# Wall-painting mobile robot

**Who needs it, and why**
- Painting contractors who fit out flats and offices. Spraying from a scaffold tower is slow, and the tower must be moved for every bay.
- They want a battery-driven robot that moves through a building and sprays interior walls by itself.

**What it must do**
- Paint from 0.3 m to 3.0 m above the floor.
- Carry 15 litres of wall paint.
- Carry 10 kg at its tool face, to ISO 9409-1-50-4-M6, so that other tools can follow.
- Hold an operator's screen with VESA 100 holes.
- Run on 48 V, with 6.7 kW of connected load.
- Spray for 2 hours between charges, and recharge overnight from a 230 V socket.

**Where it works**
- Doorways 900 mm wide and 2,100 mm high. The travelling base is at most 1.2 m long.
- At most 600 kg without paint, for site hoists.
- It drives at 0.4 m/s or more, climbs 1 in 10 and crosses 20 mm thresholds.
- Dust and paint mist must be kept off the moving joints.

**Safety**
- Other trades walk in unannounced. The robot must stop before they reach it, with safety functions to PL d (ISO 13849-1).
- A stop also takes the pressure off the paint.

**Making and cost**
- Ten a year, at a build cost of no more than €80,000 each.
- The maker is a small builder of special machines with two fitters. There is no budget for press tools or injection moulds, and large sheets have their edges dressed by hand.

# The design

## What 3 metres and a doorway ask for

The nozzle must cover 2.7 m of height, yet the machine must travel under 2.1 m. That decides the layout.

| Way to gain height | At the brief's limits | Verdict |
|---|---|---|
| Arm on a fixed shoulder | At 1,650 mm it needs 1,350 mm straight up and straight down, and straight down is where the base stands | loses |
| Single-stage scissor lift under the arm | 900 mm of stroke needs arms about 1 m long (1,000 × sin 65° = 906), which fill the base | loses |
| Arm on a vertical slide | 900 mm of stroke beside a fixed tower | chosen |

At the top of the slide the shoulder is at 703 + 840 + 400 = 1,943 mm. Links of 560 and 515 mm, and 278 mm from wrist to nozzle with the spray level, reach 3,296 mm. At the bottom the shoulder is at 1,043 mm. With the upper arm level and the forearm hanging ahead of the nose, the nozzle comes down to 1,043 − 515 − 278 = 250 mm. Both ends are against the buffers; the limit switches trip 20 mm before them, which leaves 270 to 3,276 mm to work in.

## Standing still on a bad floor

Four wheels on a stiff frame rock. A 5 mm hollow across a 580 mm track would move a nozzle at 3.3 m by 28 mm. Two driven wheels and one castor always stand on three points and need no suspension.

- **Speed:** 140°/s on a 205 mm radius is 0.50 m/s.
- **Ramp:** 525 kg with paint × 9.81 × (0.10 + 0.02 rolling) = 618 N, or 63 N m a wheel. The drives give 110 N m.
- **Threshold:** the lever over a 20 mm step is 88 mm. If the driven wheels carried all 525 kg, paint included, each would need 227 N m. The peak is 240. The castor, if it carried half of that mass, would need 2.58 kN × 60/80 = 1.9 kN of push; the same peak gives 2 × 240/0.205 = 2.3 kN.

A keyed hub in two taper roller bearings carries each wheel, so the gearbox carries only torque. The castor hangs from two necks, 60 mm deep and each doubled to 20 mm of plate.

Batteries stand low beside the nose. The electrical cabinet stands on the right and the paint locker on the left, with tower and inverter between them.

## The lift

The arm, its carriage and 10 kg come to about 80 kg, or 0.8 kN. The motor's 2.4 N m through a 24:40 belt and a 10 mm lead gives 2.4 × 40/24 × 2π/0.01 × 0.9 = 2.26 kN.

The stretched arm loads the carriage with about 470 N m. Over blocks 190 mm apart that is 1.2 kN a block, on rails rated at 26.5 kN.

A belt can break, so a second brake sits on the screw itself. Holding 0.8 kN takes 0.8 × 10/2π = 1.3 N m of its 4.

## Six axes against 10 kg

I take the payload's centre 100 mm ahead of the tool face and 100 mm off the last axis. Link masses are estimates.

| Axis | Needs, N m | Gives, N m |
|---|---|---|
| J1 | none to hold on a level floor; 26 on a 1 in 10 slope | 137 |
| J2 | 12.9 kg m payload + 13.2 links = 256 | 294 |
| J3 | 7.3 + 2.9 kg m = 100 | 120 |
| J4 | 10 kg at 215 mm, and the wrist = 22 | 26 |
| J5 | the same, 22 | 31 |
| J6 | 10 kg at 100 mm = 9.8 | 10 |

Each joint has a bought strain wave reducer whose crossed rollers carry the link. Five have a frameless motor, brake and encoder behind it. Behind J5 such a stack would stand about 40 mm out of the forearm's cover, so a belt drives it from a motor in the forearm.

## Keeping paint and people out

A cloth sleeve covers the arm. It is parted at J4, where a cuff turns with the forearm, so the cloth is not wrung. Motor leads run through the hollow joints inside nylon liners. Hose and tool leads run outside in one conduit, 2,300 mm long with 700 mm of slack.

Four PL d scanners look ahead, behind and along both flanks. The spraying field is 3.1 m round J1, which leaves about 1.7 m beyond the arm's reach. A trip brakes all axes, shuts the gun, stops the pump and lets a spring open the dump valve.

## Power from 48 V

Pump 2.2, arm 2.0, three drives of 0.75 and 0.25 kW of electronics make 6.7 kW. At 42 V, with losses and the 24 V converter at its full 360 W, that is 178 A behind a 200 A fuse. The €80,000 aim favours a stock 230 V pump on an inverter over a special 48 V one.

## Pieces at ten a year

| Family | Material | Process | What it asks of the shape |
|---|---|---|---|
| Frame, tower | S235; sides and doublers S355 | laser-cut, welded | flat 10 mm plate, mostly |
| Cabinet, locker, boxes, guards | S235, mostly 2 and 3 mm | laser-cut, folded | bend radius mostly of one thickness, clinch nuts for threads |
| Five arm links | A356 | sand-cast, milled | draft, one core each, walls mostly 6 to 7 mm |
| Mast | 6063-T6 | extruded, milled | one section over 1,275 mm |
| Carriage, nut block, belt case, wrist | 6061-T6 | milled | open pockets |
| Shelf, gussets | 6061-T6 | laser-cut, drilled | flat plate |
| Motor cans, shields, tool flange | 6061-T6 | turned, drilled | round, with spigots |
| Hubs; rotor shafts | C45 | turned, ground | ground bearing seats |
| Caps, liners, duct, camera box | PA12 | nylon powder printing | no tool, so free curves |
| Sleeve | coated knit | cut, sewn | panels on elastic bands |

Sand casting wins for the links. Milling hollow links from solid wastes most of the block, and ten sets never repay a die. The mast is the exception on tooling: its closed voids cannot be milled over that length, so I accept an extrusion die for 12.8 m a year.

Motors, reducers, rails, screw, pump, gun, castor, scanners and most electrics are bought.

## Building and reaching it

1. Weld and coat the frame; fit castor, scanners, batteries and wheel cartridges.
2. Build the mast with rails, screw and motor on the bench, bolt it to the tower and add the carriage.
3. Fit inverter, locker, cabinet and computer housing.
4. Build the arm from the base outward. Thread and plug each lead before its cover closes.
5. Bolt the arm on; add sleeve, spray head, chain and hose.

A battery comes out through its box's outer wall, and the pump's filter through the locker door. The screw's brake holds the carriage while belt and pulleys are off.

## Check against the brief

| Target | Verdict |
|---|---|
| 0.3 to 3.0 m | met; 270 to 3,276 mm between the limit switches |
| 15 l of paint | met; 17 l |
| 10 kg at the tool face | met for holding, within the payload centre above; J6 has 2% left, so turning the full load against the hose's drag is to be tested |
| ISO tool face, VESA 100 | met |
| 48 V, 6.7 kW | met |
| 2 h of spraying | to be tested; 5.4 kWh allows 2.7 kW on average |
| Overnight charge | met; 5.4 kWh at 1.2 kW is 4.5 h |
| Doorway 900 × 2,100 | met with the arm folded; about 791 wide over the charging lead, 1,902 high |
| Base 1.2 m | met; 1,044 mm with the castor swung forward |
| 600 kg | to be weighed; estimated at 500 |
| 0.4 m/s | met; 0.50 |
| Ramp of 1 in 10 | met by calculation; 63 of 110 N m |
| 20 mm threshold | to be tested, for grip too; about 5% of peak torque is left, on an estimated mass |
| Dust and mist | to be tested |
| Stop before contact, PL d | to be tested; stopping times must be measured, and the performance level of each whole chain, from scanner to drives and valve, calculated |
| Pressure off at a stop | met by the spring-opened valve; decay time to be tested |
| €80,000 | not costed; laser-cut sheet, sand castings and stock units serve it, but a priced parts list must show it |
| No press tools or injection moulds | met |

One danger sets the size of the castor's necks and of the posts under them: a kerb at full speed may give 14 kN, and a neck that folds can tip half a tonne onto someone. Necks 40 mm deep would yield at an estimated 15.7 kN; at 60 mm it is 15.7 × (60/40)² = 35 kN. The posts are 50 mm wide. At their narrow foot, 184 mm above the castor's axle, they yield at 355 × 2 × 20 × 50²/6 / 184 = 32 kN; at 38 mm it would be 18.6. Stiffer steel may sharpen the blow by about a tenth, and all these loads are estimates, so the shape still needs a test before release. The bought castor is rated for 500 kg, not for such a blow; its maker must say what fork and swivel bear, or a stronger one goes in.

Still open:
- Only the controller's zones keep the arm off cabinet, mast and chain. They aren't in the model yet, and must be set and proved before the arm runs at speed.
- I haven't priced a complete bought arm. If the cost misses, I look there first.

design.py (build123d, millimetres) builds the pieces and their assembly, and ends with product, the parts list, where each made piece names the folder of its shop programs. Its other words: bodies: what moves as one, the first standing still; joins: how the copies of a body hold; joints: a tree, each at 0 in the pose drawn; stops: copies that meet at the end of a range; loops: pins that close a linkage; couples: gears, screws, belts and cables; rolls: how it runs on the floor; cables: drawn only; order: each copy with the way it comes from, and how far; show: about six seconds of the product at work; along: threaded on before the wire is fixed; slings: cloth or cord fast to two bodies; carries: the load of its use; yearly: how many are made in a year; spec: the ratings, loads, sizes and flows of such a product; drives: what moves each axis; tools: tool points with their payload. Part 1 of 7:

FILE: design.py
"""Wall-painting mobile robot: two driven wheels and a castor, a ball-screw lift, a sleeved six-axis arm and an airless spray gun.
x runs forward from the drive axle, y to the machine's left, z up from the floor."""

import math
from contextlib import contextmanager
from functools import cache
from types import SimpleNamespace as Sizes

from build123d import *


X, Y, Z = Vector(1, 0, 0), Vector(0, 1, 0), Vector(0, 0, 1)
ADD, CUT = Mode.ADD, Mode.SUBTRACT
SIDES = (-1, 1)  # right, left

# Metric screws (ISO 261, ISO 273 medium, ISO 4762)
PITCH = {2.5: 0.45, 3: 0.5, 4: 0.7, 5: 0.8, 6: 1, 8: 1.25, 10: 1.5, 12: 1.75, 20: 1.5, 25: 1.5, 32: 1.5, 50: 1.5}
CLEAR = {2.5: 2.9, 3: 3.4, 4: 4.5, 5: 5.5, 6: 6.6, 8: 9, 10: 11, 12: 13.5}
HEAD = {2.5: 4.5, 3: 5.5, 4: 7, 5: 8.5, 6: 10, 8: 13, 10: 16}
SINK = {3: 6.5, 4: 8, 5: 9.5, 6: 11, 8: 15}
CLINCH = {3: 4.2, 4: 5.4, 5: 6.4, 6: 8.7}  # holes for self-clinching nuts, which carry every thread in thin sheet
CLINCH_BODY = {3: (6.3, 1.5), 4: (7.9, 2), 5: (8.7, 2), 6: (11, 4)}
LOCK_NUT = {3: (5.5, 2.4, 4), 6: (10, 5.2, 7), 10: (16, 8.4, 11.4)}  # ISO 10511: across flats, thread, over all
WASHER = {6: (6.4, 12, 1.6), 10: (10.5, 20, 2)}  # ISO 7089
LARGE_WASHER_D = 18  # ISO 7093, M6
THIN_NUT = {20: (24, 3), 22: (26, 2.5), 32: (36, 4), 50: (60, 5)}  # for glands and panel switches
LEAD_IN = 0.5  # chamfer on seats and spigots
EDGE_BREAK = 0.3  # on cut edges that a hand meets
PLAY = 0.04  # of a spigot or a bonded seat
DIAMOND_PLAY, DIAMOND_LAND, DIAMOND_WAIST = 0.05, 0.2, 0.7  # a diamond pin's head: its play, and as shares of the diameter, its lands and its width across the relief
DRAFT = math.tan(math.radians(1.5))
SHEET, BRACKET, PLATE = 2, 3, 10  # thicknesses; sheet is bent at a radius of one thickness


def grid(us, vs):
    return [(u, v) for u in us for v in vs]


def circle(d, count, start=0):
    turns = [math.radians(start + 360 * k / count) for k in range(count)]
    return [(d / 2 * math.cos(a), d / 2 * math.sin(a)) for a in turns]


def square(pitch, u=0, v=0):
    return grid((u - pitch / 2, u + pitch / 2), (v - pitch / 2, v + pitch / 2))


def on_x(x, spots):
    return [(x, y, z) for y, z in spots]


def on_y(y, spots):
    return [(x, y, z) for x, z in spots]


def on_z(z, spots):
    return [(x, y, z) for x, y in spots]


def at(point, z=Z, x=None):
    """A place with its z axis along z."""
    return Plane(point, x_dir=x or (Y if abs(Vector(z).X) > 0.9 else X), z_dir=z).location


# ---- Frame and tower
FRAME_IN, FRAME_OUT = 110, 120  # side plates, from the centre line
FRAME_REAR, FRAME_FRONT, BELLY_FRONT = -240, 330, 400
BELLY_Z, DECK_Z = 110, 500
DECK_REAR, WING_X, WING_Y = -265, (-185, 195), 335
DECK_CABLE_HOLE, CABLE_HOLE, SMALL_CABLE_HOLE, BUSH_WAY = (55, 0), 48, 34, 50  # the last lets a bush's barb through the first of two walls
BEAM_Z, POST_X, POST_Z = (310, 370), (550, 600), (275, 434)
NOSE_X, NOSE_Z, NOSE_LIP, NOSE_LIP_X = 680, 440, 20, 492
NOSE_SCREWS = grid((571, 591), (427,))
SCANNER_PLATE, SCANNER_PLATE_Z = 6, (295, 400)
SCANNER_PLATE_SCREWS = grid((-115, 115), (310, 385))
SCANNER_Z, SCANNER_SCREWS, SCANNER_LEAD_Z, SCANNER_SPARE_HOLES = 352, grid((-20, 20), (-18,)), 20, grid((-90, -65, 65, 90), (325, 370))
DATA_LEAD_AT, DATA_LEAD_HOLE = SCANNER_SPARE_HOLES[3], 10  # one of the spare holes is opened for a bush
REAR_ROOF_Z, REAR_ROOF_DEPTH, REAR_ROOF_SCREWS = 445, 66, grid((-115, 115), (465,))
HATCH_WAY, HATCH, HATCH_SCREWS = (-85, 85, 140, 400), (-104, 104, 126, 420), grid((-95, 95), (138, 273, 408))  # a hand reaches the wheel motors' plugs and brake levers
REAR_PLATE_X, REAR_SCANNER_Z = FRAME_REAR + 40, 170  # the rear scanner stands between the side plates, and looks out just behind them at shin height
FLANK_X, FLANK_Y, FLANK_Z = -192, 235, 443  # a scanner under each rear corner of the deck looks along its flank, between mudguard and deck
FLANK_BRACKET_L, FLANK_BRACKET_SCREWS, FLANK_LEAD_X, FLANK_LEAD_HOLE = 66, grid((-53, -23), (-20, 20)), -160, 16
DOUBLER_X, DOUBLER_Z, NECK_X = 400, (280, 395), (470, 505)  # a second plate inside each neck and post takes the castor's blows
NOSE_HOLES, CASTOR_SPARE_HOLES = grid((511, 644), (427,)), grid((80,), (-45, 0, 45))
TOWER_X, TOWER_TOP, CHEEK_FRONT = 100, 1505, 203
TOWER_CABLE_HOLE, CABLE_CLAMP_X, CABLE_CLAMP_Y, CABLE_CLAMP_SCREWS = (76, 1058), 190, 100, (1022, 1090)
CHAIN_LINES = {"trunk": (16, 1040, 14), "paint": (11, 1056, -2), "gun": (6, 1067, -12), "camera": (6, 1075, -19)}  # diameter, level in the clamp, place in the chain
CHEEK_WINDOWS = [(205, 295, 615, 755), (205, 280, 790, 900), (132, 180, 1150, 1200)]
CLEAT_L, CLEAT_W, CLEAT_Z, CLEAT_SCREWS, TIE_Z, TIE_W = 44, 22, (560, 1268, 1478), (-13, 13), (654, 690), 4.8

# ---- Wheels and castor
WHEEL_D, TYRE_W, TRACK, RIM_D, TREAD_BLOCKS = 410, 100, 580, 230, 30
AXLE_Z = WHEEL_D / 2
AXLE_TUBE_D, AXLE_TUBE_WALL, AXLE_FACE, AXLE_FLANGE, AXLE_FLANGE_D = 194, 6, 207, 12, 214
CARTRIDGE_D, CARTRIDGE_BOLTS, GEARBOX_BOLTS = 136, circle(160, 6), circle(114, 4, 45)
HUB_FLANGE_D, HUB_FLANGE_T, HUB_BARREL_D, HUB_BACK, HUB_NOSE = 180, 14, 96, -22, 63
TAPER_BORE, TAPER_OD, TAPER_W, TAPER_CUP, TAPER_SEATS = 40, 68, 19, 14.5, (12, 35)  # 32008
CONE_TIGHT, CUP_TIGHT = 0.03, 0.04  # n5 on the ground hub, P7 in the housing
SEAL_BORE, SEAL_OD, SEAL_W = 50, 72, 8
HUB_FACE, HUB_STEP, HUB_D, HUB_PILOT, HUB_SCREWS = 80, 58, 90, 48, circle(68, 10)
DRIVE_SHAFT_D, DRIVE_KEY, DRIVE_KEY_TOP = 25, 8, 15.8  # DIN 6885 key
SHAFT_FLOAT, WHEEL_SOCKET = 1, (-62, 0, -172)  # the keyed shaft floats in the hub, which only its own bearings locate
GUARD_LINE = [(-224, 190), (-224, 300), (-140, 432), (112, 432), (200, 345)]
GUARD_Y, GUARD_LIP, GUARD_SCREWS = (235, 345), 32, grid((-100, -14, 72), (452,))
CASTOR_X, CASTOR_H, CASTOR_D, CASTOR_W, CASTOR_TRAIL = 580, 260, 200, 50, 58
CASTOR_PLATE_T, CASTOR_PLATE_X, CASTOR_BOLTS = 15, (480, 680), grid((-72, 72), (-90, 90))

# ---- Battery boxes, about the middle of their inner bottom edge
BOX_X, BOX_Z, BOX_L, BOX_W, BOX_H, BOX_R = 347, 145, 260, 215, 345, 28  # the rear face stands 12 clear of the tyre
BOX_BOLTS, BOX_CABLE_HOLE = grid((-94, 94), (55, 268)), (0, 260)
BOX_WALL_SCREWS, BOX_LID_SCREWS, BOX_FLANGE, BOX_SPARE_HOLE = (195, 305), (72, 150), 26, 3.4
BUNDLE_AT, BUNDLE_D = (-49, 36), 34  # where the battery cables leave the right box
PACK_L, PACK_H, PACK_SCREWS, PACK_TERMINALS = BOX_L - 22, 240, grid((-45, 45), (30, 185)), grid((-40, 40), (90,))

# ---- Lift
MAST_X, MAST_W, MAST_Z = (TOWER_X, 183), 100, (520, 1795)
MAST_SLOT, MAST_BACK, MAST_VOID = 50, 12, (122, 161, 32, 45)
MAST_LIP_X, MAST_MOUTH, RAIL_SHOULDER = (176, 179), 26, 3  # two lips and the strip in front of them make a labyrinth; each rail lies against a milled shoulder
MAST_DOWELS, MAST_DOWEL_IN, GREASE_Z = grid((106,), (-22, 22)), 8, 1530  # a round pin and a diamond pin at each end; the nut is greased just short of the upper limit switch
MAST_BOLTS = grid((-15, 15), (560, 860, 1160, 1460))
MAST_END_SCREWS = grid((111, 172), (-37, 37))
RAIL_Y, RAIL_MID, RAIL_L, RAIL_PITCH, RAIL_HOLES = 36.5, 1147, 1240, 60, 21
RAIL_W, RAIL_H, BLOCK_H, BLOCK_W, BLOCK_L, BLOCK_SCREWS = 23, 22, 40, 48, 84, square(35)  # size 25 profile rail
RAIL_SCREWS = [RAIL_PITCH * (k - RAIL_HOLES // 2) for k in range(RAIL_HOLES)]
BLOCK_Z, BUFFER_L, LIFT_RANGE = (662, 852), 26, (-60, 840)
SCREW_X, SCREW_D, SCREW_LEAD, SCREW_JOURNAL, SCREW_END = 147, 25, 10, 20, 15
NUT_D, NUT_Z, NUT_BLOCK_H, NUT_SCREWS = 40, 730, 50, [circle(51, 8)[k] for k in (0, 1, 3, 4, 5, 7)]
NUT_BLOCK_SCREWS = grid((-13, 13), (742, 768))
STRIP_X, STRIP_W, STRIP_T, STRIP_SCREWS, STRIP_TAB = 187, 36, 0.8, (-10, 10), 11
NUT_GROOVE_X, NUT_NECK = (MAST_LIP_X[0] - 1, MAST_LIP_X[1] + 1), MAST_MOUTH - 2
CASE_X, CASE_TOP, CASE_FLOOR, CASE_LID, CASE_WALL, CASE_SEAMS = (-105, 205), 1900, 1832, 5, 7, (40, 64)
MOTOR_FLOOR, MOTOR_SLOT, BRAKE_WELL_X = 1848, 10, 55  # the floor steps down from the motor to the brake
CASE_LID_SCREWS = grid((-99, 199), (-30, 30))
THRUST_OD, THRUST_W, RETAINER_SCREWS, FOOT_BEARING_D = 47, 14, circle(58, 4), 42  # a 7204 pair above, a 6004 below
RETAINER_D, RETAINER_T, RETAINER_PILOT = 84, 7, 2  # its spigot sits in the bearings' bore, and its recess centres the brake
LIFT_MOTOR_X, LIFT_MOTOR_Z, LIFT_MOTOR_SCREWS = -17.5, 1840, circle(90, 4, 45)  # 80 mm servo flange
LIFT_TEETH, LIFT_BELT_PITCH, LIFT_BELT_W, LIFT_PULLEY_Z = (24, 40), 5, 15, 1856
BELT_TAKE_UP, FOOT_SEAT_DEPTH = 3, 16.5  # the motor slides so far each way; the foot bearing floats as the mast warms
SCREW_BRAKE_D, SCREW_BRAKE_L, SCREW_BRAKE_SCREWS, BRAKE_LEAD_X = 80, 24, circle(72, 3, 45), 70  # under the pulley, it holds the carriage while lid and belt are off
CARRIAGE_X, CARRIAGE_T, CARRIAGE_W, CARRIAGE_Z = MAST_X[1] + BLOCK_H, 20, 150, (615, 900)
SHELF_Z, SHELF_T, SHELF_FRONT, SHELF_W = 703, 15, 622, 204
GUSSET_T, GUSSET_BACK_SCREWS, GUSSET_TOP_SCREWS, SHELF_SCREWS = 12, (632, 662), (290, 400, 530), (-62, 62)
SWITCH_X, SWITCH_Z, SWITCH_H, SWITCH_FACE_X = (146, 176), (752, 1672), 64, 160  # they look away from the mast, and trip 20 before the buffers
FLAG_X, FLAG_Z, FLAG_GAP, FLAG_SCREWS = 148, (792, 852), 4, grid((CARRIAGE_X + CARRIAGE_T / 2,), (804, 822))
SWITCH_T = (CARRIAGE_W - MAST_W) / 2 - FLAG_GAP

# ---- Cable chain, lying across the machine
CHAIN_X, CHAIN_W, CHAIN_T, CHAIN_PITCH, CHAIN_BEND = 305, 64, 26, 43, 10
CHAIN_UP, CHAIN_DOWN, CHAIN_FOOT, CHAIN_FIXED = 12, 13, 1114, 9
CHAIN_SCREWS, CHAIN_BAR_SCREWS, CHAIN_BAR_T = (-14, 14), (162, 190), 8
CHAIN_BRACKET_X, CHAIN_BRACKET_T, CONDUIT_START = 347, 5, (-100, 972)

# ---- Cabinet, computer housing, paint locker
CAB = Sizes(x=(-185, 262), y=(-410, -FRAME_OUT), z=(DECK_Z, 1290))
CAB_SPLIT, CAB_HINGES, CAB_LATCHES, PANEL_STOP_T = 980, (-106, 179), (518, 942, 1244), 4
PANEL_HINGE = Sizes(length=50, width=25, t=5, rise=8, r=5, screws=grid((-15, 15), (15,)), stop=None)
DOOR_HINGE = Sizes(length=52, width=18, t=4, rise=4, r=3.5, screws=grid((-13, 13), (10,)), stop=120)  # lugs on both leaves meet at this angle
LATCH_SCREWS, LATCH_PIVOT, LATCH_SWING = (-26, -54), (-44, 0, 6), 90
KEY_AT, RESET_AT, CONTROL_D = (-290, 1225), (-330, 1190), 22  # on the rear wall
CAB_SPARE_HOLES, LANYARD_Y, LANYARD_Z = grid((-383, -288), (1170,)), 11, 945  # where the lanyards hold the lower panel's lips
BIG_FAN = Sizes(size=120, pitch=105, rings=6, spots=[(-310, 833), (-310, 599)])
SMALL_FAN = Sizes(size=80, pitch=71.5, rings=4, spots=[(-183, 769), (-183, 659)])
CAB_FEET, CAB_BACK_SCREWS = grid((-150, 170), (-310, -160)), grid((130, 180), (1075,))
CAB_CABLE_HOLES, CAB_SMALL_HOLE, CAB_ROOF_HOLE = [(10, 1068), (-60, 1068), (-130, 1068)], (235, 1240), (150, -220)
CONTROLLER_SCREWS = grid((-168, 222), (560, 880))
SERVO_DRIVES, SERVO_DRIVE_Z, SERVO_DRIVE_SCREWS = (-130, -60, 10), 1185, (-80, 80)
DIN_Z, DIN_SCREWS = 992, (-156, 184)  # 35 mm mounting rail
BREAKER_POLES = Sizes(converter=-45, charger=-27, plug=-9, drives=(9, 27, 45))  # along the rail, from the middle of the six
JBOX = Sizes(x=(CAB.x[1], 330, 345), y=(-389, -207), z=(982, 1130))
JBOX_FEET, JBOX_LID_SCREWS, JBOX_HOLE = grid((-364, -232), (1003, 1109)), grid((-381, -215), (990, 1122)), (-298, 1018)
JBOX_GLANDS, PLUG_SCREWS = [(20, -352), (32, -308), (20, -270), (20, -238)], [(284, 1088), (284, 1108)]
JBOX_SIDE_GLAND, ISOLATOR_AT, ISOLATOR_STUDS, ISOLATOR_SCREWS = (286, 1010), (294, -252), (-12, 12), (-26, 26)
CONTACTOR_AT, FUSE_AT, JBOX_PART_SCREWS = (-345, 1068), (-256, 1068), (-34, 34)
PC = Sizes(x=(-173, 235), y=(-315, -FRAME_OUT), z=(CAB.z[1], 1586))
PC_DOOR, PC_FEET, PC_HINGES, PC_LATCH = 20, grid((-140, 200), (-285, -150)), (1325, 1548), 1432
PC_HINGE_Y, PC_GLANDS, PC_REAR_GLAND = -313, [(-262, 1323), (-222, 1323)], (-200, 1345)
SCREEN_AT, SCREEN_W, SCREEN_H, SCREEN_T, VESA = (54, 1450), 370, 233, 33, 100  # VESA 100
COMPUTER_AT, COMPUTER_SCREWS = (-40, 1450), grid((-108, 108), (-60, 60))
BOARD_AT, BOARD_L, BOARD_W, BOARD_T, BOARD_HOLES, BOARD_LIFT = (30, -262), 130, 80, 1.6, grid((-60, 0, 60), (-35, 35)), 10
BOARD_PLUGS = {"supply": (55, -4), "lamps": (45, 25), "fans": (27, 25), "gun": (12, 25), "dump valve": (-10, 25), "stop loop": (-24, 25), "pump": (-40, 30), "level": (-26, -30), "pressure": (-44, -30), "USB": (-64, 0)}
ROUTER_AT, ROUTER_SCREWS, PC_ROOF_GLANDS = (0, -235), (-60, 60), [(150, -170), (150, -255)]
BAR = Sizes(x=(-200, 94), y=(-155, -70), z=(1644, 1716))
BAR_PLATE_SCREWS, BAR_MAST_SCREWS = grid((-122,), (1658, 1678, 1698)), grid((-15, 15), (1620, 1710))
BAR_HOLES, BAR_SMALL_HOLES = grid((-10, 70), (1658, 1698)), grid((30,), (1658, 1698)) + [(70, 1678)]
LAMP_AT, LAMP_D, LAMP_SCREWS, STOP_AT, STOP_SCREWS = (-88, -112), 70, (-22, 22), (-110, 1676), (-20, 20)
TRAY_X, TRAY_FRONT, TRAY_T, TRAY_SCREWS = (-175, -62), -300, 4, grid((-145, -92), (1680,))
LOCKER = Sizes(x=(-185, 145), y=(FRAME_OUT, 325), z=(DECK_Z, 1200))
LOCKER_HINGE_Y, LOCKER_HINGES, LOCKER_LATCH, LOCKER_FAN = 323, (580, 850, 1120), 880, (226, 760)
PUMP_FEET, HOPPER_SCREWS = grid((-160, 120), (150, 300)), grid((-130, 20), (980, 1120))
HOPPER_AT, HOPPER_NECK, HOPPER_TOP, LOCKER_HOLES = (-20, 222), 120, 1168, [(10, 760)]
FILLER_RISE = 40  # the filler neck lifts the cap's thread above the roof
INVERTER_FEET, CHARGER_FEET = grid((-165, 10), (-95, 95)), grid((-226,), (-104, 104))
INVERTER_H, INVERTER_GLANDS = 470, [(-77, -45), (-57, -45), (-110, -20), (-130, -20), (-70, -12)]  # plus, minus, arm, earth, pump
PUMP_SWITCH_AT, PUMP_SWITCH_SCREWS, PUMP_SWITCH_GLANDS = (TOWER_X - PLATE, 56, 585), grid((0,), (-52, 52)), on_z(45, grid((-28,), (-14, 14)))

# ---- Arm
J1_X, SHOULDER_OUT, SHOULDER_Z, UPPER_ARM, ELBOW_UP, FOREARM, WRIST = 522, 25, 400, 560, 25, 515, 90
SLEW, LEAN, RISE = 31, 30, 18
FOOT_W, FOOT_T, FOOT_BOLTS, FOOT_DOWELS, FOOT_FRONT_HOLES = 200, 18, square(160), [(58, 88), (58, -88)], (-27, 27)
BASE_D, BASE_H, BASE_WALL, BASE_DECK, BASE_CABLE_WAY = 196, 182, 7, 18, 70
TUNNEL_X, TUNNEL_W, TUNNEL_H, TUNNEL_R, GASKET, REAR_BOX_L = -134, 142, 180, 36, 2, 71
GASKET_FREE, GASKET_SPACER, REAR_BOX_EARTH = 2.5, 8, 60  # four steel spacers stop the squeeze at 20 %
REAR_BOX_SCREWS, REAR_BOX_GLAND, CHAIN_BRACKET_SCREWS = grid((-61, 61), (25, 115)), -157, grid((-195,), (-22, 22))
BASE_SOCKET_Z, BASE_PLUG_Z, BASE_SOCKET_SCREWS = (122, 140), 96, grid((-30, 30), (131,))
J1_SEAT, J2_SEAT, J3_SEAT, J4_SEAT, J5_SEAT, J6_SEAT, PILOT = 165, -20, -29, 175, 57, 58, 2
TABLE_TOP, TABLE_SPIGOT, TURRET_FOOT, TURRET_SCREWS = 204, 100, 218, grid((-40, 0, 40), (-76, 76))
TURRET_FOOT_R, TURRET_LAND, TURRET_SOCKET = 95, 66, 12
DOWEL_D, DOWEL_L, DOWEL_IN, TURRET_DOWEL, MARK_D = 3, 8, 4.5, (-75, 0), 2  # diamond pins, relieved toward the pilot, clock each reducer's case and output; two drilled marks stand in line at each axis's zero
FOOT_PIN_D, FOOT_PIN_L, FOOT_PIN_IN = 8, 24, 14  # a round pin locates the foot, and a diamond pin clocks it
SEAT_DEPTH = {"J1": BASE_DECK, "J2": 24, "J3": 26, "J4": 25, "J6": 26}
SEAT_THREAD = {"J1": 12, "J2": 14, "J3": 10, "J4": 9, "J5": 10, "J6": 8}  # for the reducers' flange screws
TURRET_R, TURRET_BACK, TURRET_WALL, TURRET_CAP_SCREWS = 92, 45, 7, circle(173, 4, 45)
# z, x of the middle, half length, half widths to the right and to the left
TURRET_NECK = [(215, 0, 66, 62, 62), (250, 5, 60, 46, 54), (290, 14, 60, 26, 46), (345, 25, 68, 18, 40)]
LINK_FACE, LINK_RIM, LINK_WALL, LINK_ROOF, LINK_HUB, LINK_R = -58, -98, 6, 4, 14, (80, 46, 58)  # upper arm
LINK_SCREWS = [(0, -73), *grid((-73, 73), (0,)), *grid((-39, 39), (230, 420)), *grid((-51, 51), (UPPER_ARM,)), (0, UPPER_ARM + 51)]
LINK_WINDOWS = [(0, 104), (290, 40), (UPPER_ARM, 72)]  # level and diameter: for the hubs' screws, and to carry the core
ELBOW_R, ELBOW_CAP_SCREWS, ELBOW_LUG = 62, circle(115, 3, 60), (70, 76)
ELBOW_HATCH, ELBOW_HATCH_WAY, ELBOW_HATCH_Y, ELBOW_HATCH_SCREWS = (65, 117, -12, 60), (70, 110, -2, 50), 49, grid((77, 103), (-7, 55))  # J4 is plugged, and the wrist's leads are fed, through here
# x, z of the middle, half height, half width
ELBOW_NOSE = [(20, 6, 50, 24), (62, 16, 50, 28), (92, 23, 49, 42), (125, 25, 49, 49), (J4_SEAT, 25, 52, 52)]
ELBOW_ROOM = [(30, 8, 38, 8), (60, 15, 42, 16), (90, 23, 42, 34), (116, 25, 42, 42), (152, 25, 42, 42)]
FORE_FLOOR, FORE_RIM, FORE_THROAT, FORE_HALF, FORE_WALL, FORE_R, FORE_WINDOW = -42, 67, 440, 35, 6, 46, 50
FORE_SCREWS = grid((215, 340, 480), (-39, 39))
J5_MOTOR_X, J5_TEETH, J5_BELT_PITCH, J5_BELT_W, J5_PLATE_SCREWS = 365, (30, 40), 3, 6, grid((448,), (-21, 21))
DUCT_X, DUCT_Y, DUCT_BEND, DUCT_W, DUCT_WALL, DUCT_SCREWS = (346, 503), 93.3, 9, 5, 1.5, [(406, 8), (426, -8)]
WRIST_HALF, WRIST_BACK, WRIST_ROOM, WRIST_WINDOW, WRIST_BOSS = 37, -35, 62, 52, 60
WRIST_BACK_SCREWS, WRIST_SIDE_SCREWS, WRIST_DOME = square(58), square(46), 11  # J6's plugs stand out of the housing, under the back cover's dome
FLANGE_D, FLANGE_SCREWS, FLANGE_DOWEL, FLANGE_RECESS, FLANGE_RECESS_DEPTH = 63, circle(50, 4, 45), (25, 0), 31.5, 6  # ISO 9409-1-50-4-M6
POST_L, ELBOW_POST_L, POST_AT, CONDUIT_D, CLAMP_FOOT = 70, 35, 185, 40, 32


# Latched connectors behind the drives: the plug's section, its middle above the lead plate, and the socket's length
CONNECTORS = {"Motor": Sizes(wide=10, high=10, level=6, length=16), "Small motor": Sizes(wide=7, high=7, level=4.5, length=12), "Signal": Sizes(wide=7, high=4, level=6, length=10)}
PLUG_IN, PLUG_OUT, SOCKET_SIDE, SOCKET_ROOF = 5, 9, 1.5, 1


def drive(name, size, ratio, torque, flange, body, out, inner, motor=None, tie=None, bearing=None, brake=None, grams=()):
    """The catalogue sizes of one joint's reducer, motor, rear bearing and brake, and the levels of its stack below the reducer's seat."""
    j = Sizes(name=name, size=size, ratio=ratio, torque=torque, grams=grams)
    j.od, j.flange_t, j.pcd, j.count, j.m = flange
    j.body, j.depth, j.flange_room = *body, j.od + 3
    j.out_d, j.out_z, j.out_pcd, j.out_count, j.out_m = out
    j.bore, j.shaft, j.in_d, j.in_pcd, j.in_m, j.liner = inner
    j.flange_screws, j.out_screws = circle(j.pcd, j.count, 180 / j.count), circle(j.out_pcd, j.out_count, 180 / j.out_count)
    j.in_screws, j.input = circle(j.in_pcd, 4), -j.depth - 7
    j.liner_hole, j.motor = j.liner, motor
    if motor:
        j.stator, j.stack, j.gap, j.rotor_bore, j.coil, j.motor_torque = motor
        j.ties, j.tie_m = circle(tie[0], 4, 45), tie[1]
        j.journal, j.bearing_od, j.bearing_w, j.shaft_bore = bearing
        j.tight = 0.02 if j.journal >= 30 else 0.01  # of the ground journal in its bearing
        j.brake_d, j.brake_l, j.brake_screws, j.brake_m, j.brake_torque = *brake[:2], circle(brake[2], 3, 60), *brake[3:]
        j.stack_z = j.input - 4
        j.hub_end = j.stack_z - j.stack - 2
        j.can_end = j.stack_z - j.stack - 9
        j.shield_end = j.can_end - 9
        j.brake_end = j.shield_end - j.brake_l
        j.end, j.ring_seat = j.brake_end - 7, j.brake_end - 0.8
        j.lead_hole = 4.5 if j.liner else 3.4
        j.lead_r = (max(j.stator, j.brake_d) + j.lead_hole) / 2 + 0.5
        j.board_end = j.brake_end - 6.6
        j.plate_top = j.board_end - 4
        j.plate_end = j.plate_top - BRACKET
        j.power, j.mouth = "Motor" if j.motor_torque > 1 else "Small motor", 6 if j.liner else -2
        j.sockets = {j.power: j.liner / 2 + 2 + SOCKET_SIDE + CONNECTORS[j.power].wide / 2, "Signal": -j.journal / 2 - 6}
    return j


# flange: diameter, thickness, bolt circle, screws, thread; body: diameter, depth; output: diameter, height, bolt circle, screws, thread;
# input: bore, shaft, end diameter, bolt circle, thread, liner; motor: diameter, stack, gap, rotor bore, end winding, N m
J1 = drive("J1", 32, 100, 137, (147, 11, 132, 12, 5), (115, 32.5), (97, 25, 72, 12, 5), (36, 44, 54, 45, 4, 22), (85, 23, 67, 54, 5, 2.4), (100, 5), (30, 42, 7, 24), (88, 17, 79, 3, 3.2), (3060, 900, 400, 460, 190, 520))
J2 = drive("J2", 40, 120, 294, (175, 14, 158, 12, 6), (140, 40), (118, 30, 88, 12, 6), (46, 55, 64, 55, 4, 30), (115, 25, 88, 72, 5, 4.3), (128, 5), (40, 52, 7, 33), (112, 17, 102, 4, 5), (5236, 1540, 660, 880, 340, 900))
J3 = drive("J3", 25, 120, 140, (115, 9, 102, 12, 4), (90, 27.5), (76, 21, 57, 12, 4), (29, 35, 42, 35.5, 3, 18), (70, 18, 53, 42, 4.5, 1.25), (80, 4), (25, 37, 7, 20), (71, 15, 63, 3, 1.6), (1428, 420, 200, 250, 95, 330))
J4 = drive("J4", 20, 80, 34, (95, 8, 84, 12, 3), (74, 25.5), (62, 19, 46, 8, 4), (21, 26, 36, 29, 3, 14), (60, 10, 45, 35, 4, 0.5), (67, 3), (20, 32, 7, 16), (58, 13, 50, 3, 0.6), (938, 276, 120, 115, 45, 190))
J5 = drive("J5", 17, 100, 31, (84, 7, 74, 8, 3), (64, 14), (54, 15, 42, 8, 4), (15, 21, 32, 24, 3, 12), grams=(430, 150, 80))
J6 = drive("J6", 14, 100, 10, (74, 7, 64, 8, 3), (54, 26), (40, 19, 24, 6, 3), (14, 18, 27, 20.5, 2.5, 0), (42, 10, 33, 26, 3.5, 0.2), (48, 2.5), (12, 21, 5, 7), (41, 13, 34, 2.5, 0.3), (483, 142, 74, 50, 20, 90))
J1_OUT, J2_OUT, J4_OUT, J5_OUT, J6_OUT = J1_SEAT + J1.out_z, J2_SEAT - J2.out_z, J4_SEAT + J4.out_z, J5_SEAT - J5.out_z, J6_SEAT + J6.out_z

# ---- Sleeve, in the arm's plane: x and z of a section's middle, its tilt, half length, depth and fullness to the right and to the left, fold depth
CLOTH = 1
SLEEVE_SHOULDER = [(0, 185, 0, 103, 103, 2, 103, 2, 0), (3, 210, 0, 112, 110, 2, 110, 2, 3), (2, 245, 0, 108, 108, 2.1, 107, 2, 6), (1, 285, 0, 105, 110, 2.5, 107, 2.1, 8),
                   (9, 330, 0, 107, 114, 3.3, 122, 2.3, 8), (24, 375, 0, 117, 115, 3.7, 136, 2.4, 6), (31, 420, 0, 117, 115, 3.7, 135, 2.4, 6), (48, 468, 0, 112, 114, 3.7, 118, 2.4, 8),
                   (88, 525, 0, 101, 113, 3.7, 82, 2.1, 11), (124, 580, 0, 91, 112, 3.7, 64, 2, 12), (156, 635, 0, 89, 112, 3.7, 62, 2, 11), (188, 690, 0, 90, 112, 3.7, 68, 2, 9)]
SLEEVE_ELBOW = [(188, 691, *SLEEVE_SHOULDER[-1][2:]), (223, 755, 4, 91, 112, 3.7, 80, 2.1, 10), (258, 818, 15, 94, 112, 3.7, 100, 2.3, 9), (293, 874, 38, 91, 112, 3.8, 108, 2.4, 6),
                (338, 907, 60, 84, 111, 3.7, 97, 2.3, 6), (374, 928, 72, 78, 88, 2.6, 80, 2.3, 6), (408, 944, 82, 68, 66, 2, 66, 2, 2), (444, 956, 90, 63, 60, 2, 60, 2, 0)]
# The elbow's tube ends on the round nose; the cuff laps over it and turns with the forearm, so that no cloth is wrung
SLEEVE_CUFF = [(422, 949, 90, 85, 81, 2, 81, 2, 1), (460, 959, 90, 82, 70, 2.3, 85, 2.8, 9), (496, 968, 90, 80, 64, 2.4, 93, 3.2, 10), (530, 979, 90, 78, 62, 2.4, 102, 3.4, 8)]
SLEEVE_FOREARM = [(531, *SLEEVE_CUFF[-1][1:]), (577, 996, 90, 72, 58, 2.7, 113, 3.8, 9), (623, 1012, 90, 66, 56, 3, 116, 4, 9), (669, 1027, 90, 62, 55, 3.2, 116, 4, 8), (715, 1042, 90, 61, 54, 3.2, 116, 4, 7)]
SLEEVE_WRIST = [SLEEVE_FOREARM[-1], (751, 1054, 90, 61, 54, 3.3, 116, 4, 6), (787, 1064, 90, 61, 53, 3.4, 116, 4, 5), (823, 1068, 90, 58, 52, 3.4, 113, 3.8, 3), (846, 1068, 90, 53, 50, 3.2, 92, 2.8, 1), (860, 1068, 90, 49, 48, 2.4, 62, 2.2, 0)]
SLEEVE_POST_HOLE, ELBOW_BAND_HOLE = 16, (957.5, 53.3, 49.5)  # the hole's level, half height and half width

# ---- Spray head, from the tool flange: x along the last axis, z the way of the spray
HEAD_T, HEAD_W, HEAD_DROP, HEAD_L, HEAD_RAKE = 6, 64, 48, 130, 10
ANCHOR_X, ANCHOR_FOOT, ANCHOR_SCREWS = (30, 57, 66), 6.5, grid((24, 72), (0,))  # its mouth, the conduit's end and its face
HEAD_LINES = {"paint": (11, 0, -6), "gun": (5, -10, 6), "camera": (5, 10, 6)}  # diameter, and place in the anchor's insert
GRIP_W, GRIP_H, GRIP_Z, SADDLE_X, SADDLE_SCREWS = 24, 32, 36, (28, 102), grid((40, 90), (-22, 22))
SADDLE_FOOT = GRIP_Z - GRIP_H / 2
BOSS_D, WINDOW_T, TIP_D, TIP_TIGHT = 20, 2, 12, 0.04
CAMERA_BOX_H, CAMERA_SCREWS, NOZZLE = 108, grid((52, 78), (50,)), (198, 0, 128)


# ---- Features that the pieces share
def rounded(corners):
    """A flat face in x and y through corners (x, y) or (x, y, radius)."""
    points, runs = [Vector(*c[:2]) for c in corners], []
    for k, (p, c) in enumerate(zip(points, corners)):
        if len(c) < 3 or not c[2]:
            runs.append((p, None, p))
            continue
        a, b = (points[k - 1] - p).normalized(), (points[(k + 1) % len(points)] - p).normalized()
        half = math.acos(a.dot(b)) / 2
        runs.append((p + a * c[2] / math.tan(half), p + (a + b).normalized() * (c[2] / math.sin(half) - c[2]), p + b * c[2] / math.tan(half)))
    edges = []
    for (start, middle, end), (onward, _, _) in zip(runs, runs[1:] + runs[:1]):
        if middle is not None:
            edges.append(Edge.make_three_point_arc(start, middle, end))
        if (onward - end).length > 1e-6:
            edges.append(Edge.make_line(end, onward))
    return Face(Wire(edges))


def oblong(u0, u1, v0, v1, r=0):
    return [(u0, v0, r), (u1, v0, r), (u1, v1, r), (u0, v1, r)]


def sketch(way, level, corners):
    """An outline square to "x" (in y and z), "y" (in x and z) or "z" (in x and y)."""
    return {"x": Plane.YZ.offset(level), "y": Plane.XZ.offset(-level), "z": Plane.XY.offset(level)}[way] * rounded(corners)


def slab(way, start, end, corners, mode=ADD):
    extrude(sketch(way, start, corners), end - start, dir={"x": X, "y": Y, "z": Z}[way], mode=mode)


def block(x0, x1, y0, y1, z0, z1, mode=ADD):
    with Locations(((x0 + x1) / 2, (y0 + y1) / 2, (z0 + z1) / 2)):
        Box(abs(x1 - x0), abs(y1 - y0), abs(z1 - z0), mode=mode)


def rods(d, points, way, length, mode=ADD):
    with Locations(*[at(Vector(p) + way * length / 2, way) for p in points]):
        Cylinder(d / 2, length, mode=mode)


def holes(d, points, way, depth):
    rods(d, points, way, depth, CUT)


def blind(d, points, way, depth):
    """Holes that end in the drill's point."""
    for p in points:
        turned([(0, 0), (d / 2, 0), (d / 2, depth), (0, depth + 0.3 * d)], CUT, at(p, way))


def tapped(m, points, way, depth):
    """Blind threads, with the tap drill's run-out below them."""
    holes(m, points, way, depth)
    holes(round(m - PITCH[m], 2), points, way, depth + 2 * PITCH[m])


def sunk(m, points, way, depth, sink):
    holes(CLEAR[m], points, way, depth)
    holes(SINK[m], points, way, sink)


def tube(outer, inner, z0, z1, mode=ADD):
    turned(oblong(inner / 2, outer / 2, z0, z1), mode)


def turned(profile, mode=ADD, place=Location()):
    """A profile of (radius, z) revolved about the z axis of a place."""
    revolve(place * sketch("y", 0, profile), Axis.Z.located(place), mode=mode)


def seat(d, place, depth):
    """A bore with its lead-in, down from the face at place."""
    turned([(0, 0), (d / 2 + LEAD_IN, 0), (d / 2, -LEAD_IN), (d / 2, -depth), (0, -depth)], CUT, place)


def hexagon(flats, z0, z1, mode=ADD):
    slab("z", z0, z1, circle(flats / math.cos(math.pi / 6), 6), mode)


def bent(line, t, r=None):
    """The section of a sheet that lies left of line and is bent at its corners."""
    points, r = [Vector(*p) for p in line], r or t
    ways = [(b - a).normalized() for a, b in zip(points, points[1:])]
    near, far = [], []
    for p, a, b in zip(points, ways[:1] + ways, ways + ways[-1:]):
        q, turn = p + Z.cross(a + b) * t / (1 + a.dot(b)), a.cross(b).Z
        near.append((p.X, p.Y, (abs(turn) > 1e-6) * (r + t * (turn > 0))))
        far.append((q.X, q.Y, (abs(turn) > 1e-6) * (r + t * (turn < 0))))
    return near + far[::-1]


def flange(t, start, end, out, up, height):
    """A square bend and its leg. start, end: where the bend begins, on the face away from up; height: over all."""
    start, end = Vector(start), Vector(end)
    section = Face(Wire([Edge.make_three_point_arc((0, 0), (2 * t * math.sqrt(0.5), 2 * t - 2 * t * math.sqrt(0.5)), (2 * t, 2 * t)),
                         *Wire.make_polygon([(2 * t, 2 * t), (2 * t, height), (t, height), (t, 2 * t)], close=False).edges(),
                         Edge.make_three_point_arc((t, 2 * t), (t * math.sqrt(0.5), 2 * t - t * math.sqrt(0.5)), (0, t)), Edge.make_line((0, t), (0, 0))]))
    extrude(Plane(start, x_dir=out, z_dir=out.cross(up)) * section, (end - start).length, dir=(end - start).normalized())


def break_edges(part, size, over=0):
    """The cut edges of a sheet's outline and windows that are longer than over, brushed on both skins; size 0 leaves the piece as it is cut."""
    if not size:
        return
    faces, cut = [(face, set(face.edges())) for face in part.faces().sort_by(SortBy.AREA)], []
    for _ in SIDES:
        skin = [faces.pop()]
        for face, edges in skin:  # it runs on over the bends
            for other in [(f, rim) for f, rim in faces if any(f.normal_at(e @ 0.5).dot(face.normal_at(e @ 0.5)) > 0.999 for e in rim & edges)]:
                faces.remove(other)
                skin.append(other)
        cut += [e for face, _ in skin for e in face.edges() if e.length > over and not e.is_closed and sum(e in rim for _, rim in skin) == 1]
    chamfer(cut, size)


def female(m, points, way, depth, pitch=None):
    return [{"male": False, "d": m, "pitch": pitch or PITCH[m], "from": list(p), "to": list(Vector(p) + way * depth)} for p in points]


def male(m, start, end, pitch=None):
    return [{"male": True, "d": m, "pitch": pitch or PITCH[m], "from": [0, 0, start], "to": [0, 0, end]}]


PIECES = {}


def made(material, finish, *names, **more):
    for name in names:
        PIECES[name] = {"folder": name.lower().replace(" ", "_"), "material": material, "finish": finish, **more}


def bought(name, what, material, finish, grams, threads=None):
    PIECES[name] = {"bought": what, "material": material, "finish": finish, "grams": grams, **({"threads": threads} if threads else {})}


STEEL, ALUMINIUM, BENDING_ALUMINIUM, CASTING = "mild steel S235", "aluminium 6061-T6", "aluminium 5052-H32", "aluminium A356"
WHITE, GREY, BLACK = "#f0f0f2 paint", "#d4d7d6 paint", "#141417 paint"


# ---- Screws and nuts
def cap_screw(m, length):
    with BuildPart() as screw:
        r, tip = HEAD[m] / 2, min(0.12 * m, 0.6)
        turned([(0, -length), (m / 2 - tip, -length), (m / 2, tip - length), (m / 2, 0), (r, 0), (r, 0.9 * m), (r - 0.1 * m, m), (0, m)])
        hexagon(0.8 * m, 0.45 * m, m, CUT)
    return screw.part


def button_screw(m, length):
    with BuildPart() as screw:
        r, h, tip = {3: 5.7, 4: 7.6, 5: 9.5, 6: 10.5}[m] / 2, 0.55 * m, min(0.12 * m, 0.6)
        turned([(0, -length), (m / 2 - tip, -length), (m / 2, tip - length), (m / 2, 0), (r, 0), (r, 0.15 * h), (0.8 * r, 0.65 * h), (0.45 * r, h), (0, h)])
        hexagon(0.6 * m, 0.3 * h, h, CUT)
    return screw.part


def set_screw(m, length):
    with BuildPart() as screw:
        turned([(0, -length), (0.35 * m, -length), (m / 2, 0.15 * m - length), (m / 2, 0), (0, 0)])
        hexagon(m / 2, -m / 2, 0, CUT)
    return screw.part


def lock_nut(m):
    flats, thread, height = LOCK_NUT[m]
    with BuildPart() as nut:
        hexagon(flats, 0, thread)
        turned([(0, thread), (0.47 * flats, thread), (0.4 * flats, height), (0, height)])
        holes(m, [(0, 0, 0)], Z, height)
    return nut.part


def thin_nut(m):
    flats, height = THIN_NUT[m]
    with BuildPart() as nut:
        hexagon(flats, 0, height)
        holes(m, [(0, 0, 0)], Z, height)
    return nut.part


def clinch_nut(m):
    with BuildPart() as nut:
        tube(CLINCH_BODY[m][0], m, 0, CLINCH_BODY[m][1])
        tube(CLINCH[m], m, -0.9, 0)
    return nut.part


def washer(m):
    bore, outside, t = WASHER[m]
    with BuildPart() as ring:
        tube(outside, bore, 0, t)
    return ring.part


def dowel(d, length):
    with BuildPart() as pin:
        turned([(0, 0), (d / 2 - 0.4, 0), (d / 2, 0.8), (d / 2, length - 0.8), (d / 2 - 0.4, length), (0, length)])
    return pin.part


def diamond_pin(d, length, shank):
    """The round shank is pressed in. The head bears on two lands and is relieved along x, so that it clocks a piece and leaves the distance to the pilot free."""
    r, head, land = d / 2, (d - DIAMOND_PLAY) / 2, DIAMOND_LAND * d / 2
    with BuildPart() as pin:
        turned([(0, 0), (r - 0.4, 0), (r, 0.8), (r, shank), (head, shank), (head, length - 0.8), (head - 0.4, length), (0, length)])
        for side in SIDES:
            slab("z", shank, length, [(side * land, r), (side * DIAMOND_WAIST * r, 0), (side * land, -r), (side * d, -r), (side * d, r)], CUT)
    return pin.part


def bearing_ring(bore, outside, width, outer, inner_share=0.32):
    with BuildPart() as ring:
        race = bore + inner_share * (outside - bore)
        tube(*((outside, race + 0.1) if outer else (race, bore)), 0, width)
    return ring.part


# ================================================================ Frame, a weldment of laser-cut plate
made("structural steel S355", WHITE, "Frame side", "Nose doubler")
made(STEEL, WHITE, "Belly plate", "Rear plate", "Front plate", "Deck", "Castor plate", "Axle tube", "Axle flange", "Tower cheek", "Tower back")


def box_spots(spots):
    return [(BOX_X + x, BOX_Z + z) for x, z in spots]


def nose_outline(top):
    """The neck and the post that stands on the castor plate, from below round to above."""
    (low, high), (rear, front), (root, waist) = BEAM_Z, POST_X, NECK_X
    return [(root, low, 5), (waist, low, 10), (rear, 284), (rear, POST_Z[0]), (front, POST_Z[0]), (front, top), (rear, top), (rear, 402), (waist, high, 10), (root, high, 5)]


def make_frame_side(edge=EDGE_BREAK):
    top, root = DECK_Z - PLATE, NECK_X[0]
    with BuildPart() as side:
        slab("y", 0, PLATE, [(FRAME_REAR, BELLY_Z, 10), (430, BELLY_Z, 20), (root, 150, 20), *nose_outline(POST_Z[1]), (root, NOSE_Z - SHEET), (FRAME_FRONT, NOSE_Z - SHEET), (FRAME_FRONT, top), (FRAME_REAR, top)])
        holes(FLANK_LEAD_HOLE, [(FLANK_LEAD_X, 0, FLANK_Z + SCANNER_LEAD_Z)], Y, PLATE)
        holes(CARTRIDGE_D + 14, [(0, 0, AXLE_Z)], Y, PLATE)
        holes(CABLE_HOLE, on_y(0, box_spots([BOX_CABLE_HOLE])), Y, PLATE)
        holes(8, on_y(0, box_spots(BOX_BOLTS)), Y, PLATE)
        holes(6, on_y(0, GUARD_SCREWS), Y, PLATE)
        holes(4, on_y(0, NOSE_SCREWS), Y, PLATE)
        tapped(5, [(POST_X[1], PLATE / 2, z) for _, z in SCANNER_PLATE_SCREWS[:2]], -X, 12)
        tapped(5, [(FRAME_REAR, PLATE / 2, z) for _, z in REAR_ROOF_SCREWS[:1]], X, 12)
        break_edges(side.part, edge)
    return side.part


def make_nose_doubler():  # welded all round, in a bevel where its edge lies flush with the side's
    low, high = DOUBLER_Z
    with BuildPart() as doubler:
        slab("y", 0, PLATE, [(DOUBLER_X, low, 10), (NECK_X[0], low, 10), *nose_outline(POST_Z[1] - NOSE_LIP), (NECK_X[0], high, 10), (DOUBLER_X, high, 10)])
    return doubler.part


def make_belly_plate(edge=EDGE_BREAK):
    with BuildPart() as belly:
        block(FRAME_REAR + PLATE, BELLY_FRONT, -FRAME_IN, FRAME_IN, 0, PLATE)
        holes(16, [(0, 0, 0)], Z, PLATE)  # drain
        break_edges(belly.part, edge)
    return belly.part


def scanner_spots(level=SCANNER_Z):
    return [(y, level + z) for y, z in SCANNER_SCREWS]


def make_rear_plate():
    with BuildPart() as plate:
        block(0, PLATE, -FRAME_IN, FRAME_IN, BELLY_Z + PLATE, DECK_Z - PLATE)
        slab("x", 0, PLATE, oblong(*HATCH_WAY, 20), CUT)
        holes(5, on_x(0, HATCH_SCREWS), X, PLATE)
    return plate.part


def make_front_plate():
    with BuildPart() as plate:
        block(0, PLATE, -FRAME_IN, FRAME_IN, BELLY_Z + PLATE, DECK_Z - PLATE)
        slab("x", 0, PLATE, oblong(-70, 70, 340, 425, 20), CUT)  # cable way
        z = BOX_Z + BOX_CABLE_HOLE[1]
        for y in (-FRAME_IN, FRAME_IN):  # room for the battery cables' bushes
            slab("x", 0, PLATE, oblong(y - 8, y + 8, z - 26, z + 26, 6), CUT)
    return plate.part


def flank_screws(side):
    return [(FLANK_X + v, side * (FLANK_Y + u)) for u, v in FLANK_BRACKET_SCREWS if v > 0]


def make_deck(edge=EDGE_BREAK):
    with BuildPart() as deck:
        half = [(FRAME_FRONT, FRAME_OUT), (WING_X[1], FRAME_OUT), (WING_X[1], WING_Y, 10), (WING_X[0], WING_Y, 10), (WING_X[0], FRAME_OUT), (DECK_REAR, FRAME_OUT, 10)]
        slab("z", -PLATE, 0, half + [(x, -y, *r) for x, y, *r in half[::-1]])
        holes(CABLE_HOLE, on_z(0, [DECK_CABLE_HOLE]), -Z, PLATE)
        holes(6, on_z(0, CAB_FEET + INVERTER_FEET + CHARGER_FEET), -Z, PLATE)
        holes(8, on_z(0, PUMP_FEET), -Z, PLATE)
        holes(5, on_z(0, flank_screws(-1) + flank_screws(1)), -Z, PLATE)
        break_edges(deck.part, edge)
    return deck.part


def make_castor_plate():
    with BuildPart() as plate:
        slab("z", 0, CASTOR_PLATE_T, oblong(*(x - CASTOR_X for x in CASTOR_PLATE_X), -FRAME_OUT - 6, FRAME_OUT + 6, 8))
        holes(CLEAR[10], on_z(0, CASTOR_BOLTS), Z, CASTOR_PLATE_T)
        holes(CLEAR[6], on_z(0, CASTOR_SPARE_HOLES), Z, CASTOR_PLATE_T)
    return plate.part


def make_axle_tube():
    with BuildPart() as pipe:
        tube(AXLE_TUBE_D, AXLE_TUBE_D - 2 * AXLE_TUBE_WALL, FRAME_OUT - AXLE_FACE, -AXLE_FLANGE)
    return pipe.part


def make_axle_flange():
    with BuildPart() as ring:
        tube(AXLE_FLANGE_D, CARTRIDGE_D + 1, -AXLE_FLANGE, 0)
        holes(8, on_z(0, CARTRIDGE_BOLTS), -Z, AXLE_FLANGE)
    return ring.part


def chain_bar_levels():
    return [CHAIN_FOOT + CHAIN_PITCH * (k - 0.5) for k in (1, CHAIN_FIXED)]

def make_tower_cheek(edge=EDGE_BREAK):
    rear = TOWER_X - 2 * PLATE
    with BuildPart() as cheek:
        slab("y", 0, PLATE, [(rear, DECK_Z), (190, DECK_Z), (190, 585, 45), (295, 585, 45), (295, DECK_Z), (FRAME_FRONT, DECK_Z), (FRAME_FRONT, 843, 60), (280, 1018, 60),
                             (CHEEK_FRONT, 1130, 60), (CHEEK_FRONT, TOWER_TOP, 12), (rear, TOWER_TOP, 8)])
        for window in CHEEK_WINDOWS:
            slab("y", 0, PLATE, oblong(*window, 22), CUT)
        holes(6, on_y(0, grid(CHAIN_BAR_SCREWS, chain_bar_levels()) + CAB_BACK_SCREWS), Y, PLATE)
        holes(12, [(DIN_SCREWS[-1], 0, DIN_Z)], Y, PLATE)  # room for a nut
        holes(CLEAR[5], on_y(0, grid((CABLE_CLAMP_X,), CABLE_CLAMP_SCREWS)), Y, PLATE)
        break_edges(cheek.part, edge)
    return cheek.part


def make_tower_back(edge=EDGE_BREAK):
    with BuildPart() as back:
        block(-PLATE, 0, -FRAME_IN, FRAME_IN, DECK_Z, TOWER_TOP)
        holes(CLEAR[8], on_x(0, MAST_BOLTS), -X, PLATE)
        holes(CABLE_HOLE, on_x(0, [TOWER_CABLE_HOLE]), -X, PLATE)
        holes(5, on_x(0, cleat_screws()), -X, PLATE)
        holes(4, on_x(0, about(PUMP_SWITCH_AT[1:], PUMP_SWITCH_SCREWS)), -X, PLATE)
        break_edges(back.part, edge)
    return back.part


bought("Corner cleat", f"angle bracket {CLEAT_W} x {CLEAT_W} x {BRACKET}, {CLEAT_L} long", "zinc steel", "zinc steel", 40)
CLEAT_SCREW_IN = 13


def cleat_screws():
    return grid([side * (FRAME_IN - CLEAT_SCREW_IN) for side in SIDES], [z + u for z in CLEAT_Z for u in CLEAT_SCREWS])


def make_corner_cleat():
    with BuildPart() as cleat:
        slab("z", -CLEAT_L / 2, CLEAT_L / 2, bent([(0, -CLEAT_W), (0, 0), (CLEAT_W, 0)][::-1], BRACKET))
        holes(CLEAR[5], on_x(0, grid((-CLEAT_SCREW_IN,), CLEAT_SCREWS)), X, BRACKET)
    return cleat.part


# ================================================================ Wheel drives, along z outward from the axle flange
made("steel C45", "blackened steel", "Hub housing", "Wheel hub")
GEARMOTOR, WHEEL = "servo gearmotor 48 V 750 W, planetary gearbox 50 to 1, with encoder, keyed socket and 6 N m spring brake with hand release", "wheel 4.00-8, block tread on a plated split rim, 410 x 100, 335 kg"
bought("Wheel motor", GEARMOTOR, "steel", BLACK, 11900, female(8, on_z(HUB_BACK, GEARBOX_BOLTS), -Z, 18))
bought("Wheel motor shaft", GEARMOTOR, "steel", "bright steel", 450, female(8, [(0, 0, HUB_STEP + SHAFT_FLOAT)], -Z, 19))
bought("Shaft washer", "shaft end washer 8.4 x 32 x 3", "zinc steel", "zinc steel", 17)
bought("Taper bearing cup", "taper roller bearing 32008, 40 x 68 x 19", "bearing steel", "ground steel", 89)
bought("Taper bearing cone", "taper roller bearing 32008, 40 x 68 x 19", "bearing steel", "ground steel", 181)
bought("Hub seal", "rotary shaft seal 50 x 72 x 8, type A, nbr", "rubber", "black rubber", 37)
bought("Hub nut", "self-locking bearing nut M40 x 1.5, 58 x 9, with friction ring", "steel", "blackened steel", 85, female(40, [(0, 0, 0)], Z, 9, 1.5))
bought("Tyre", WHEEL, "rubber", "#2b2826 rubber", 3400)
bought("Rim", WHEEL, "steel", "chrome", 2600)


def hub_housing_profile():
    c, cup, seal, pilot, flange_r, barrel = LEAD_IN, (TAPER_OD - CUP_TIGHT) / 2, SEAL_OD / 2, CARTRIDGE_D / 2, HUB_FLANGE_D / 2, HUB_BARREL_D / 2
    return [(pilot - 1, HUB_BACK), (pilot, HUB_BACK + 1), (pilot, 0), (flange_r, 0), (flange_r, HUB_FLANGE_T), (barrel, HUB_FLANGE_T), (barrel, HUB_NOSE - 2), (barrel - 2, HUB_NOSE),
            (seal + c, HUB_NOSE), (seal, HUB_NOSE - c), (seal, HUB_NOSE - SEAL_W), (cup, HUB_NOSE - SEAL_W), (cup, TAPER_SEATS[1]), (cup - 4, TAPER_SEATS[1]), (cup - 4, TAPER_SEATS[0]),
            (cup, TAPER_SEATS[0]), (cup, HUB_BACK + 6), (40, HUB_BACK + 6), (40, HUB_BACK + c), (40 + c, HUB_BACK)]


def make_hub_housing():
    with BuildPart() as housing:
        turned(hub_housing_profile())
        holes(CLEAR[8], on_z(0, CARTRIDGE_BOLTS), Z, HUB_FLANGE_T)
        holes(CLEAR[8], on_z(HUB_BACK, GEARBOX_BOLTS), Z, HUB_FLANGE_T - HUB_BACK)
    return housing.part


HUB_END, HUB_RELIEF = HUB_BACK + 4, (TAPER_SEATS[0] - TAPER_W - 0.5, TAPER_SEATS[0] - TAPER_W + 2.5, 37.5)


def wheel_hub_profile():
    c, journal, land, bore, tip = LEAD_IN, (TAPER_BORE + CONE_TIGHT) / 2, SEAL_BORE / 2, DRIVE_SHAFT_D / 2, HUB_FACE + 14
    e, rim = EDGE_BREAK, HUB_D / 2
    return [(journal - 1.2, HUB_END), (journal, HUB_END + 1.2), (journal, TAPER_SEATS[1] + TAPER_W), (land - c, TAPER_SEATS[1] + TAPER_W), (land, TAPER_SEATS[1] + TAPER_W + c), (land, HUB_NOSE + 3),
            (rim - e, HUB_NOSE + 3), (rim, HUB_NOSE + 3 + e), (rim, HUB_FACE - e), (rim - e, HUB_FACE),
            (HUB_PILOT / 2, HUB_FACE), (HUB_PILOT / 2, tip - 1), (HUB_PILOT / 2 - 1, tip), (18 + c, tip), (18, tip - c), (18, HUB_STEP), (bore, HUB_STEP), (bore, HUB_END + c), (bore + c, HUB_END)]


def make_wheel_hub():
    with BuildPart() as hub:
        turned(wheel_hub_profile())
        tube(TAPER_BORE + 2, HUB_RELIEF[2], *HUB_RELIEF[:2], CUT)
        block(0, DRIVE_KEY_TOP, -DRIVE_KEY / 2, DRIVE_KEY / 2, HUB_END, HUB_STEP, CUT)
        holes(6, on_z(HUB_FACE, HUB_SCREWS), -Z, HUB_FACE - HUB_NOSE - 3)
    return hub.part


def make_wheel_motor():
    with BuildPart() as motor:
        turned([(0, -199), (41, -199), (45, -195), (45, -150), (62, -150), (62, -108), (65, -108), (65, HUB_BACK), (39.95, HUB_BACK), (39.95, HUB_BACK + 3), (0, HUB_BACK + 3)])
        rods(26, [WHEEL_SOCKET], X, 20)  # socket and release lever stay inside the gearbox's diameter
        holes(20, [WHEEL_SOCKET], X, 12)
        block(WHEEL_SOCKET[0], WHEEL_SOCKET[0] + 12, 8, 11, WHEEL_SOCKET[2] - 1.5, WHEEL_SOCKET[2] + 1.5)
        for side in SIDES:
            block(-30, 5, side * 44, side * 50, -176, -168)
        holes(DRIVE_SHAFT_D + 5.2, [(0, 0, HUB_BACK + 3)], -Z, 40.2)
        holes(DRIVE_SHAFT_D + 15.2, [(0, 0, HUB_BACK - 37.2)], Z, 12.4)
        holes(8, on_z(HUB_BACK, GEARBOX_BOLTS), -Z, 18)
    return motor.part


def make_wheel_motor_shaft():
    with BuildPart() as shaft:
        rods(DRIVE_SHAFT_D, [(0, 0, HUB_BACK - 37)], Z, HUB_STEP + SHAFT_FLOAT - HUB_BACK + 37)
        rods(DRIVE_SHAFT_D + 5, [(0, 0, HUB_BACK - 37)], Z, HUB_END - SHAFT_FLOAT - HUB_BACK + 37)
        rods(DRIVE_SHAFT_D + 15, [(0, 0, HUB_BACK - 37)], Z, 12)  # the gearbox's own bearings locate this collar
        holes(8, [(0, 0, HUB_STEP + SHAFT_FLOAT)], -Z, 19)
        block(0, DRIVE_KEY_TOP - 0.3, -DRIVE_KEY / 2, DRIVE_KEY / 2, HUB_END + 4, 26)
    return shaft.part


def make_shaft_washer():  # it covers the keyway and stands clear of the hub
    with BuildPart() as washer:
        tube(32, 8.4, HUB_STEP + SHAFT_FLOAT, HUB_STEP + SHAFT_FLOAT + 3)
    return washer.part


def make_taper_bearing_cup():
    with BuildPart() as cup:
        turned([(28.05, 0), (TAPER_OD / 2, 0), (TAPER_OD / 2, TAPER_CUP), (31.55, TAPER_CUP)])
    return cup.part


def make_taper_bearing_cone():
    with BuildPart() as cone:
        turned([(TAPER_BORE / 2, 0), (28, 0), (31.5, TAPER_CUP), (26, TAPER_CUP + 1.5), (26, TAPER_W), (TAPER_BORE / 2, TAPER_W)])
    return cone.part


def make_hub_seal():
    with BuildPart() as seal:
        turned([(SEAL_BORE / 2, 2), (SEAL_BORE / 2 + 3, 2), (SEAL_BORE / 2 + 3, 5), (SEAL_OD / 2 - 2, 5), (SEAL_OD / 2 - 2, 0), (SEAL_OD / 2, 0), (SEAL_OD / 2, SEAL_W), (SEAL_BORE / 2 + 1, SEAL_W), (SEAL_BORE / 2, 4)])
    return seal.part


def slotted_nut(bore, outside, height):
    with BuildPart() as nut:
        tube(outside, bore, 0, height)
        with PolarLocations(outside / 2, 4):
            Box(4, 5, 2 * height, mode=CUT)
    return nut.part


def make_hub_nut():
    return slotted_nut(TAPER_BORE, 58, 9)


def make_tyre():
    r, w, bead = WHEEL_D / 2, TYRE_W / 2, RIM_D / 2 - 12
    with BuildPart() as tyre:
        turned([(bead, 12 - w), (RIM_D / 2 + 1, 12 - w), (155, -w - 2, 60), (r, 6 - w, 22), (r, w - 6, 22), (155, w + 2, 60), (RIM_D / 2 + 1, w - 12), (bead, w - 12)])
        for side in SIDES:
            with Locations((0, 0, side * (w - 14))):
                with PolarLocations(r, TREAD_BLOCKS, start_angle=(2 + side) * 90 / TREAD_BLOCKS):
                    Box(22, 13, 56, mode=CUT)
    return tyre.part


RIM_DISC = HUB_FACE + AXLE_FACE - TRACK / 2


def make_rim():
    lip, bead, w, face = RIM_D / 2, RIM_D / 2 - 12, TYRE_W / 2 - 12, RIM_DISC + 4
    with BuildPart() as rim:
        turned([(HUB_PILOT / 2 + 0.05, RIM_DISC), (bead - 6, RIM_DISC), (bead - 4, -w - 4, 4), (lip, -w - 4, 2), (lip, -w), (bead, -w), (bead, w), (lip, w), (lip, w + 6, 3), (bead - 4, w + 6, 6),
                (bead - 12, face, 10), (HUB_PILOT / 2 + 0.05, face)])
        holes(CLEAR[6], on_z(RIM_DISC, HUB_SCREWS), Z, 4)
        with Locations((0, 0, face)):
            with PolarLocations(66, 8):  # the pressed bosses and bolts that hold the rim's halves together
                Cone(17, 11, 6, align=(Align.CENTER, Align.CENTER, Align.MIN))
                Cylinder(7, 13, align=(Align.CENTER, Align.CENTER, Align.MIN))
    return rim.part


CASTOR = "heavy swivel castor, top plate 180 x 220, 200 x 50 polyurethane, 500 kg"
bought("Castor top", CASTOR, "zinc steel", "zinc steel", 2900)
bought("Castor fork", CASTOR, "zinc steel", "zinc steel", 2600)
bought("Castor wheel", CASTOR, "cast iron", "#8e949c paint", 1700)
bought("Castor tread", CASTOR, "polyurethane", "#b39a6c plastic", 600)
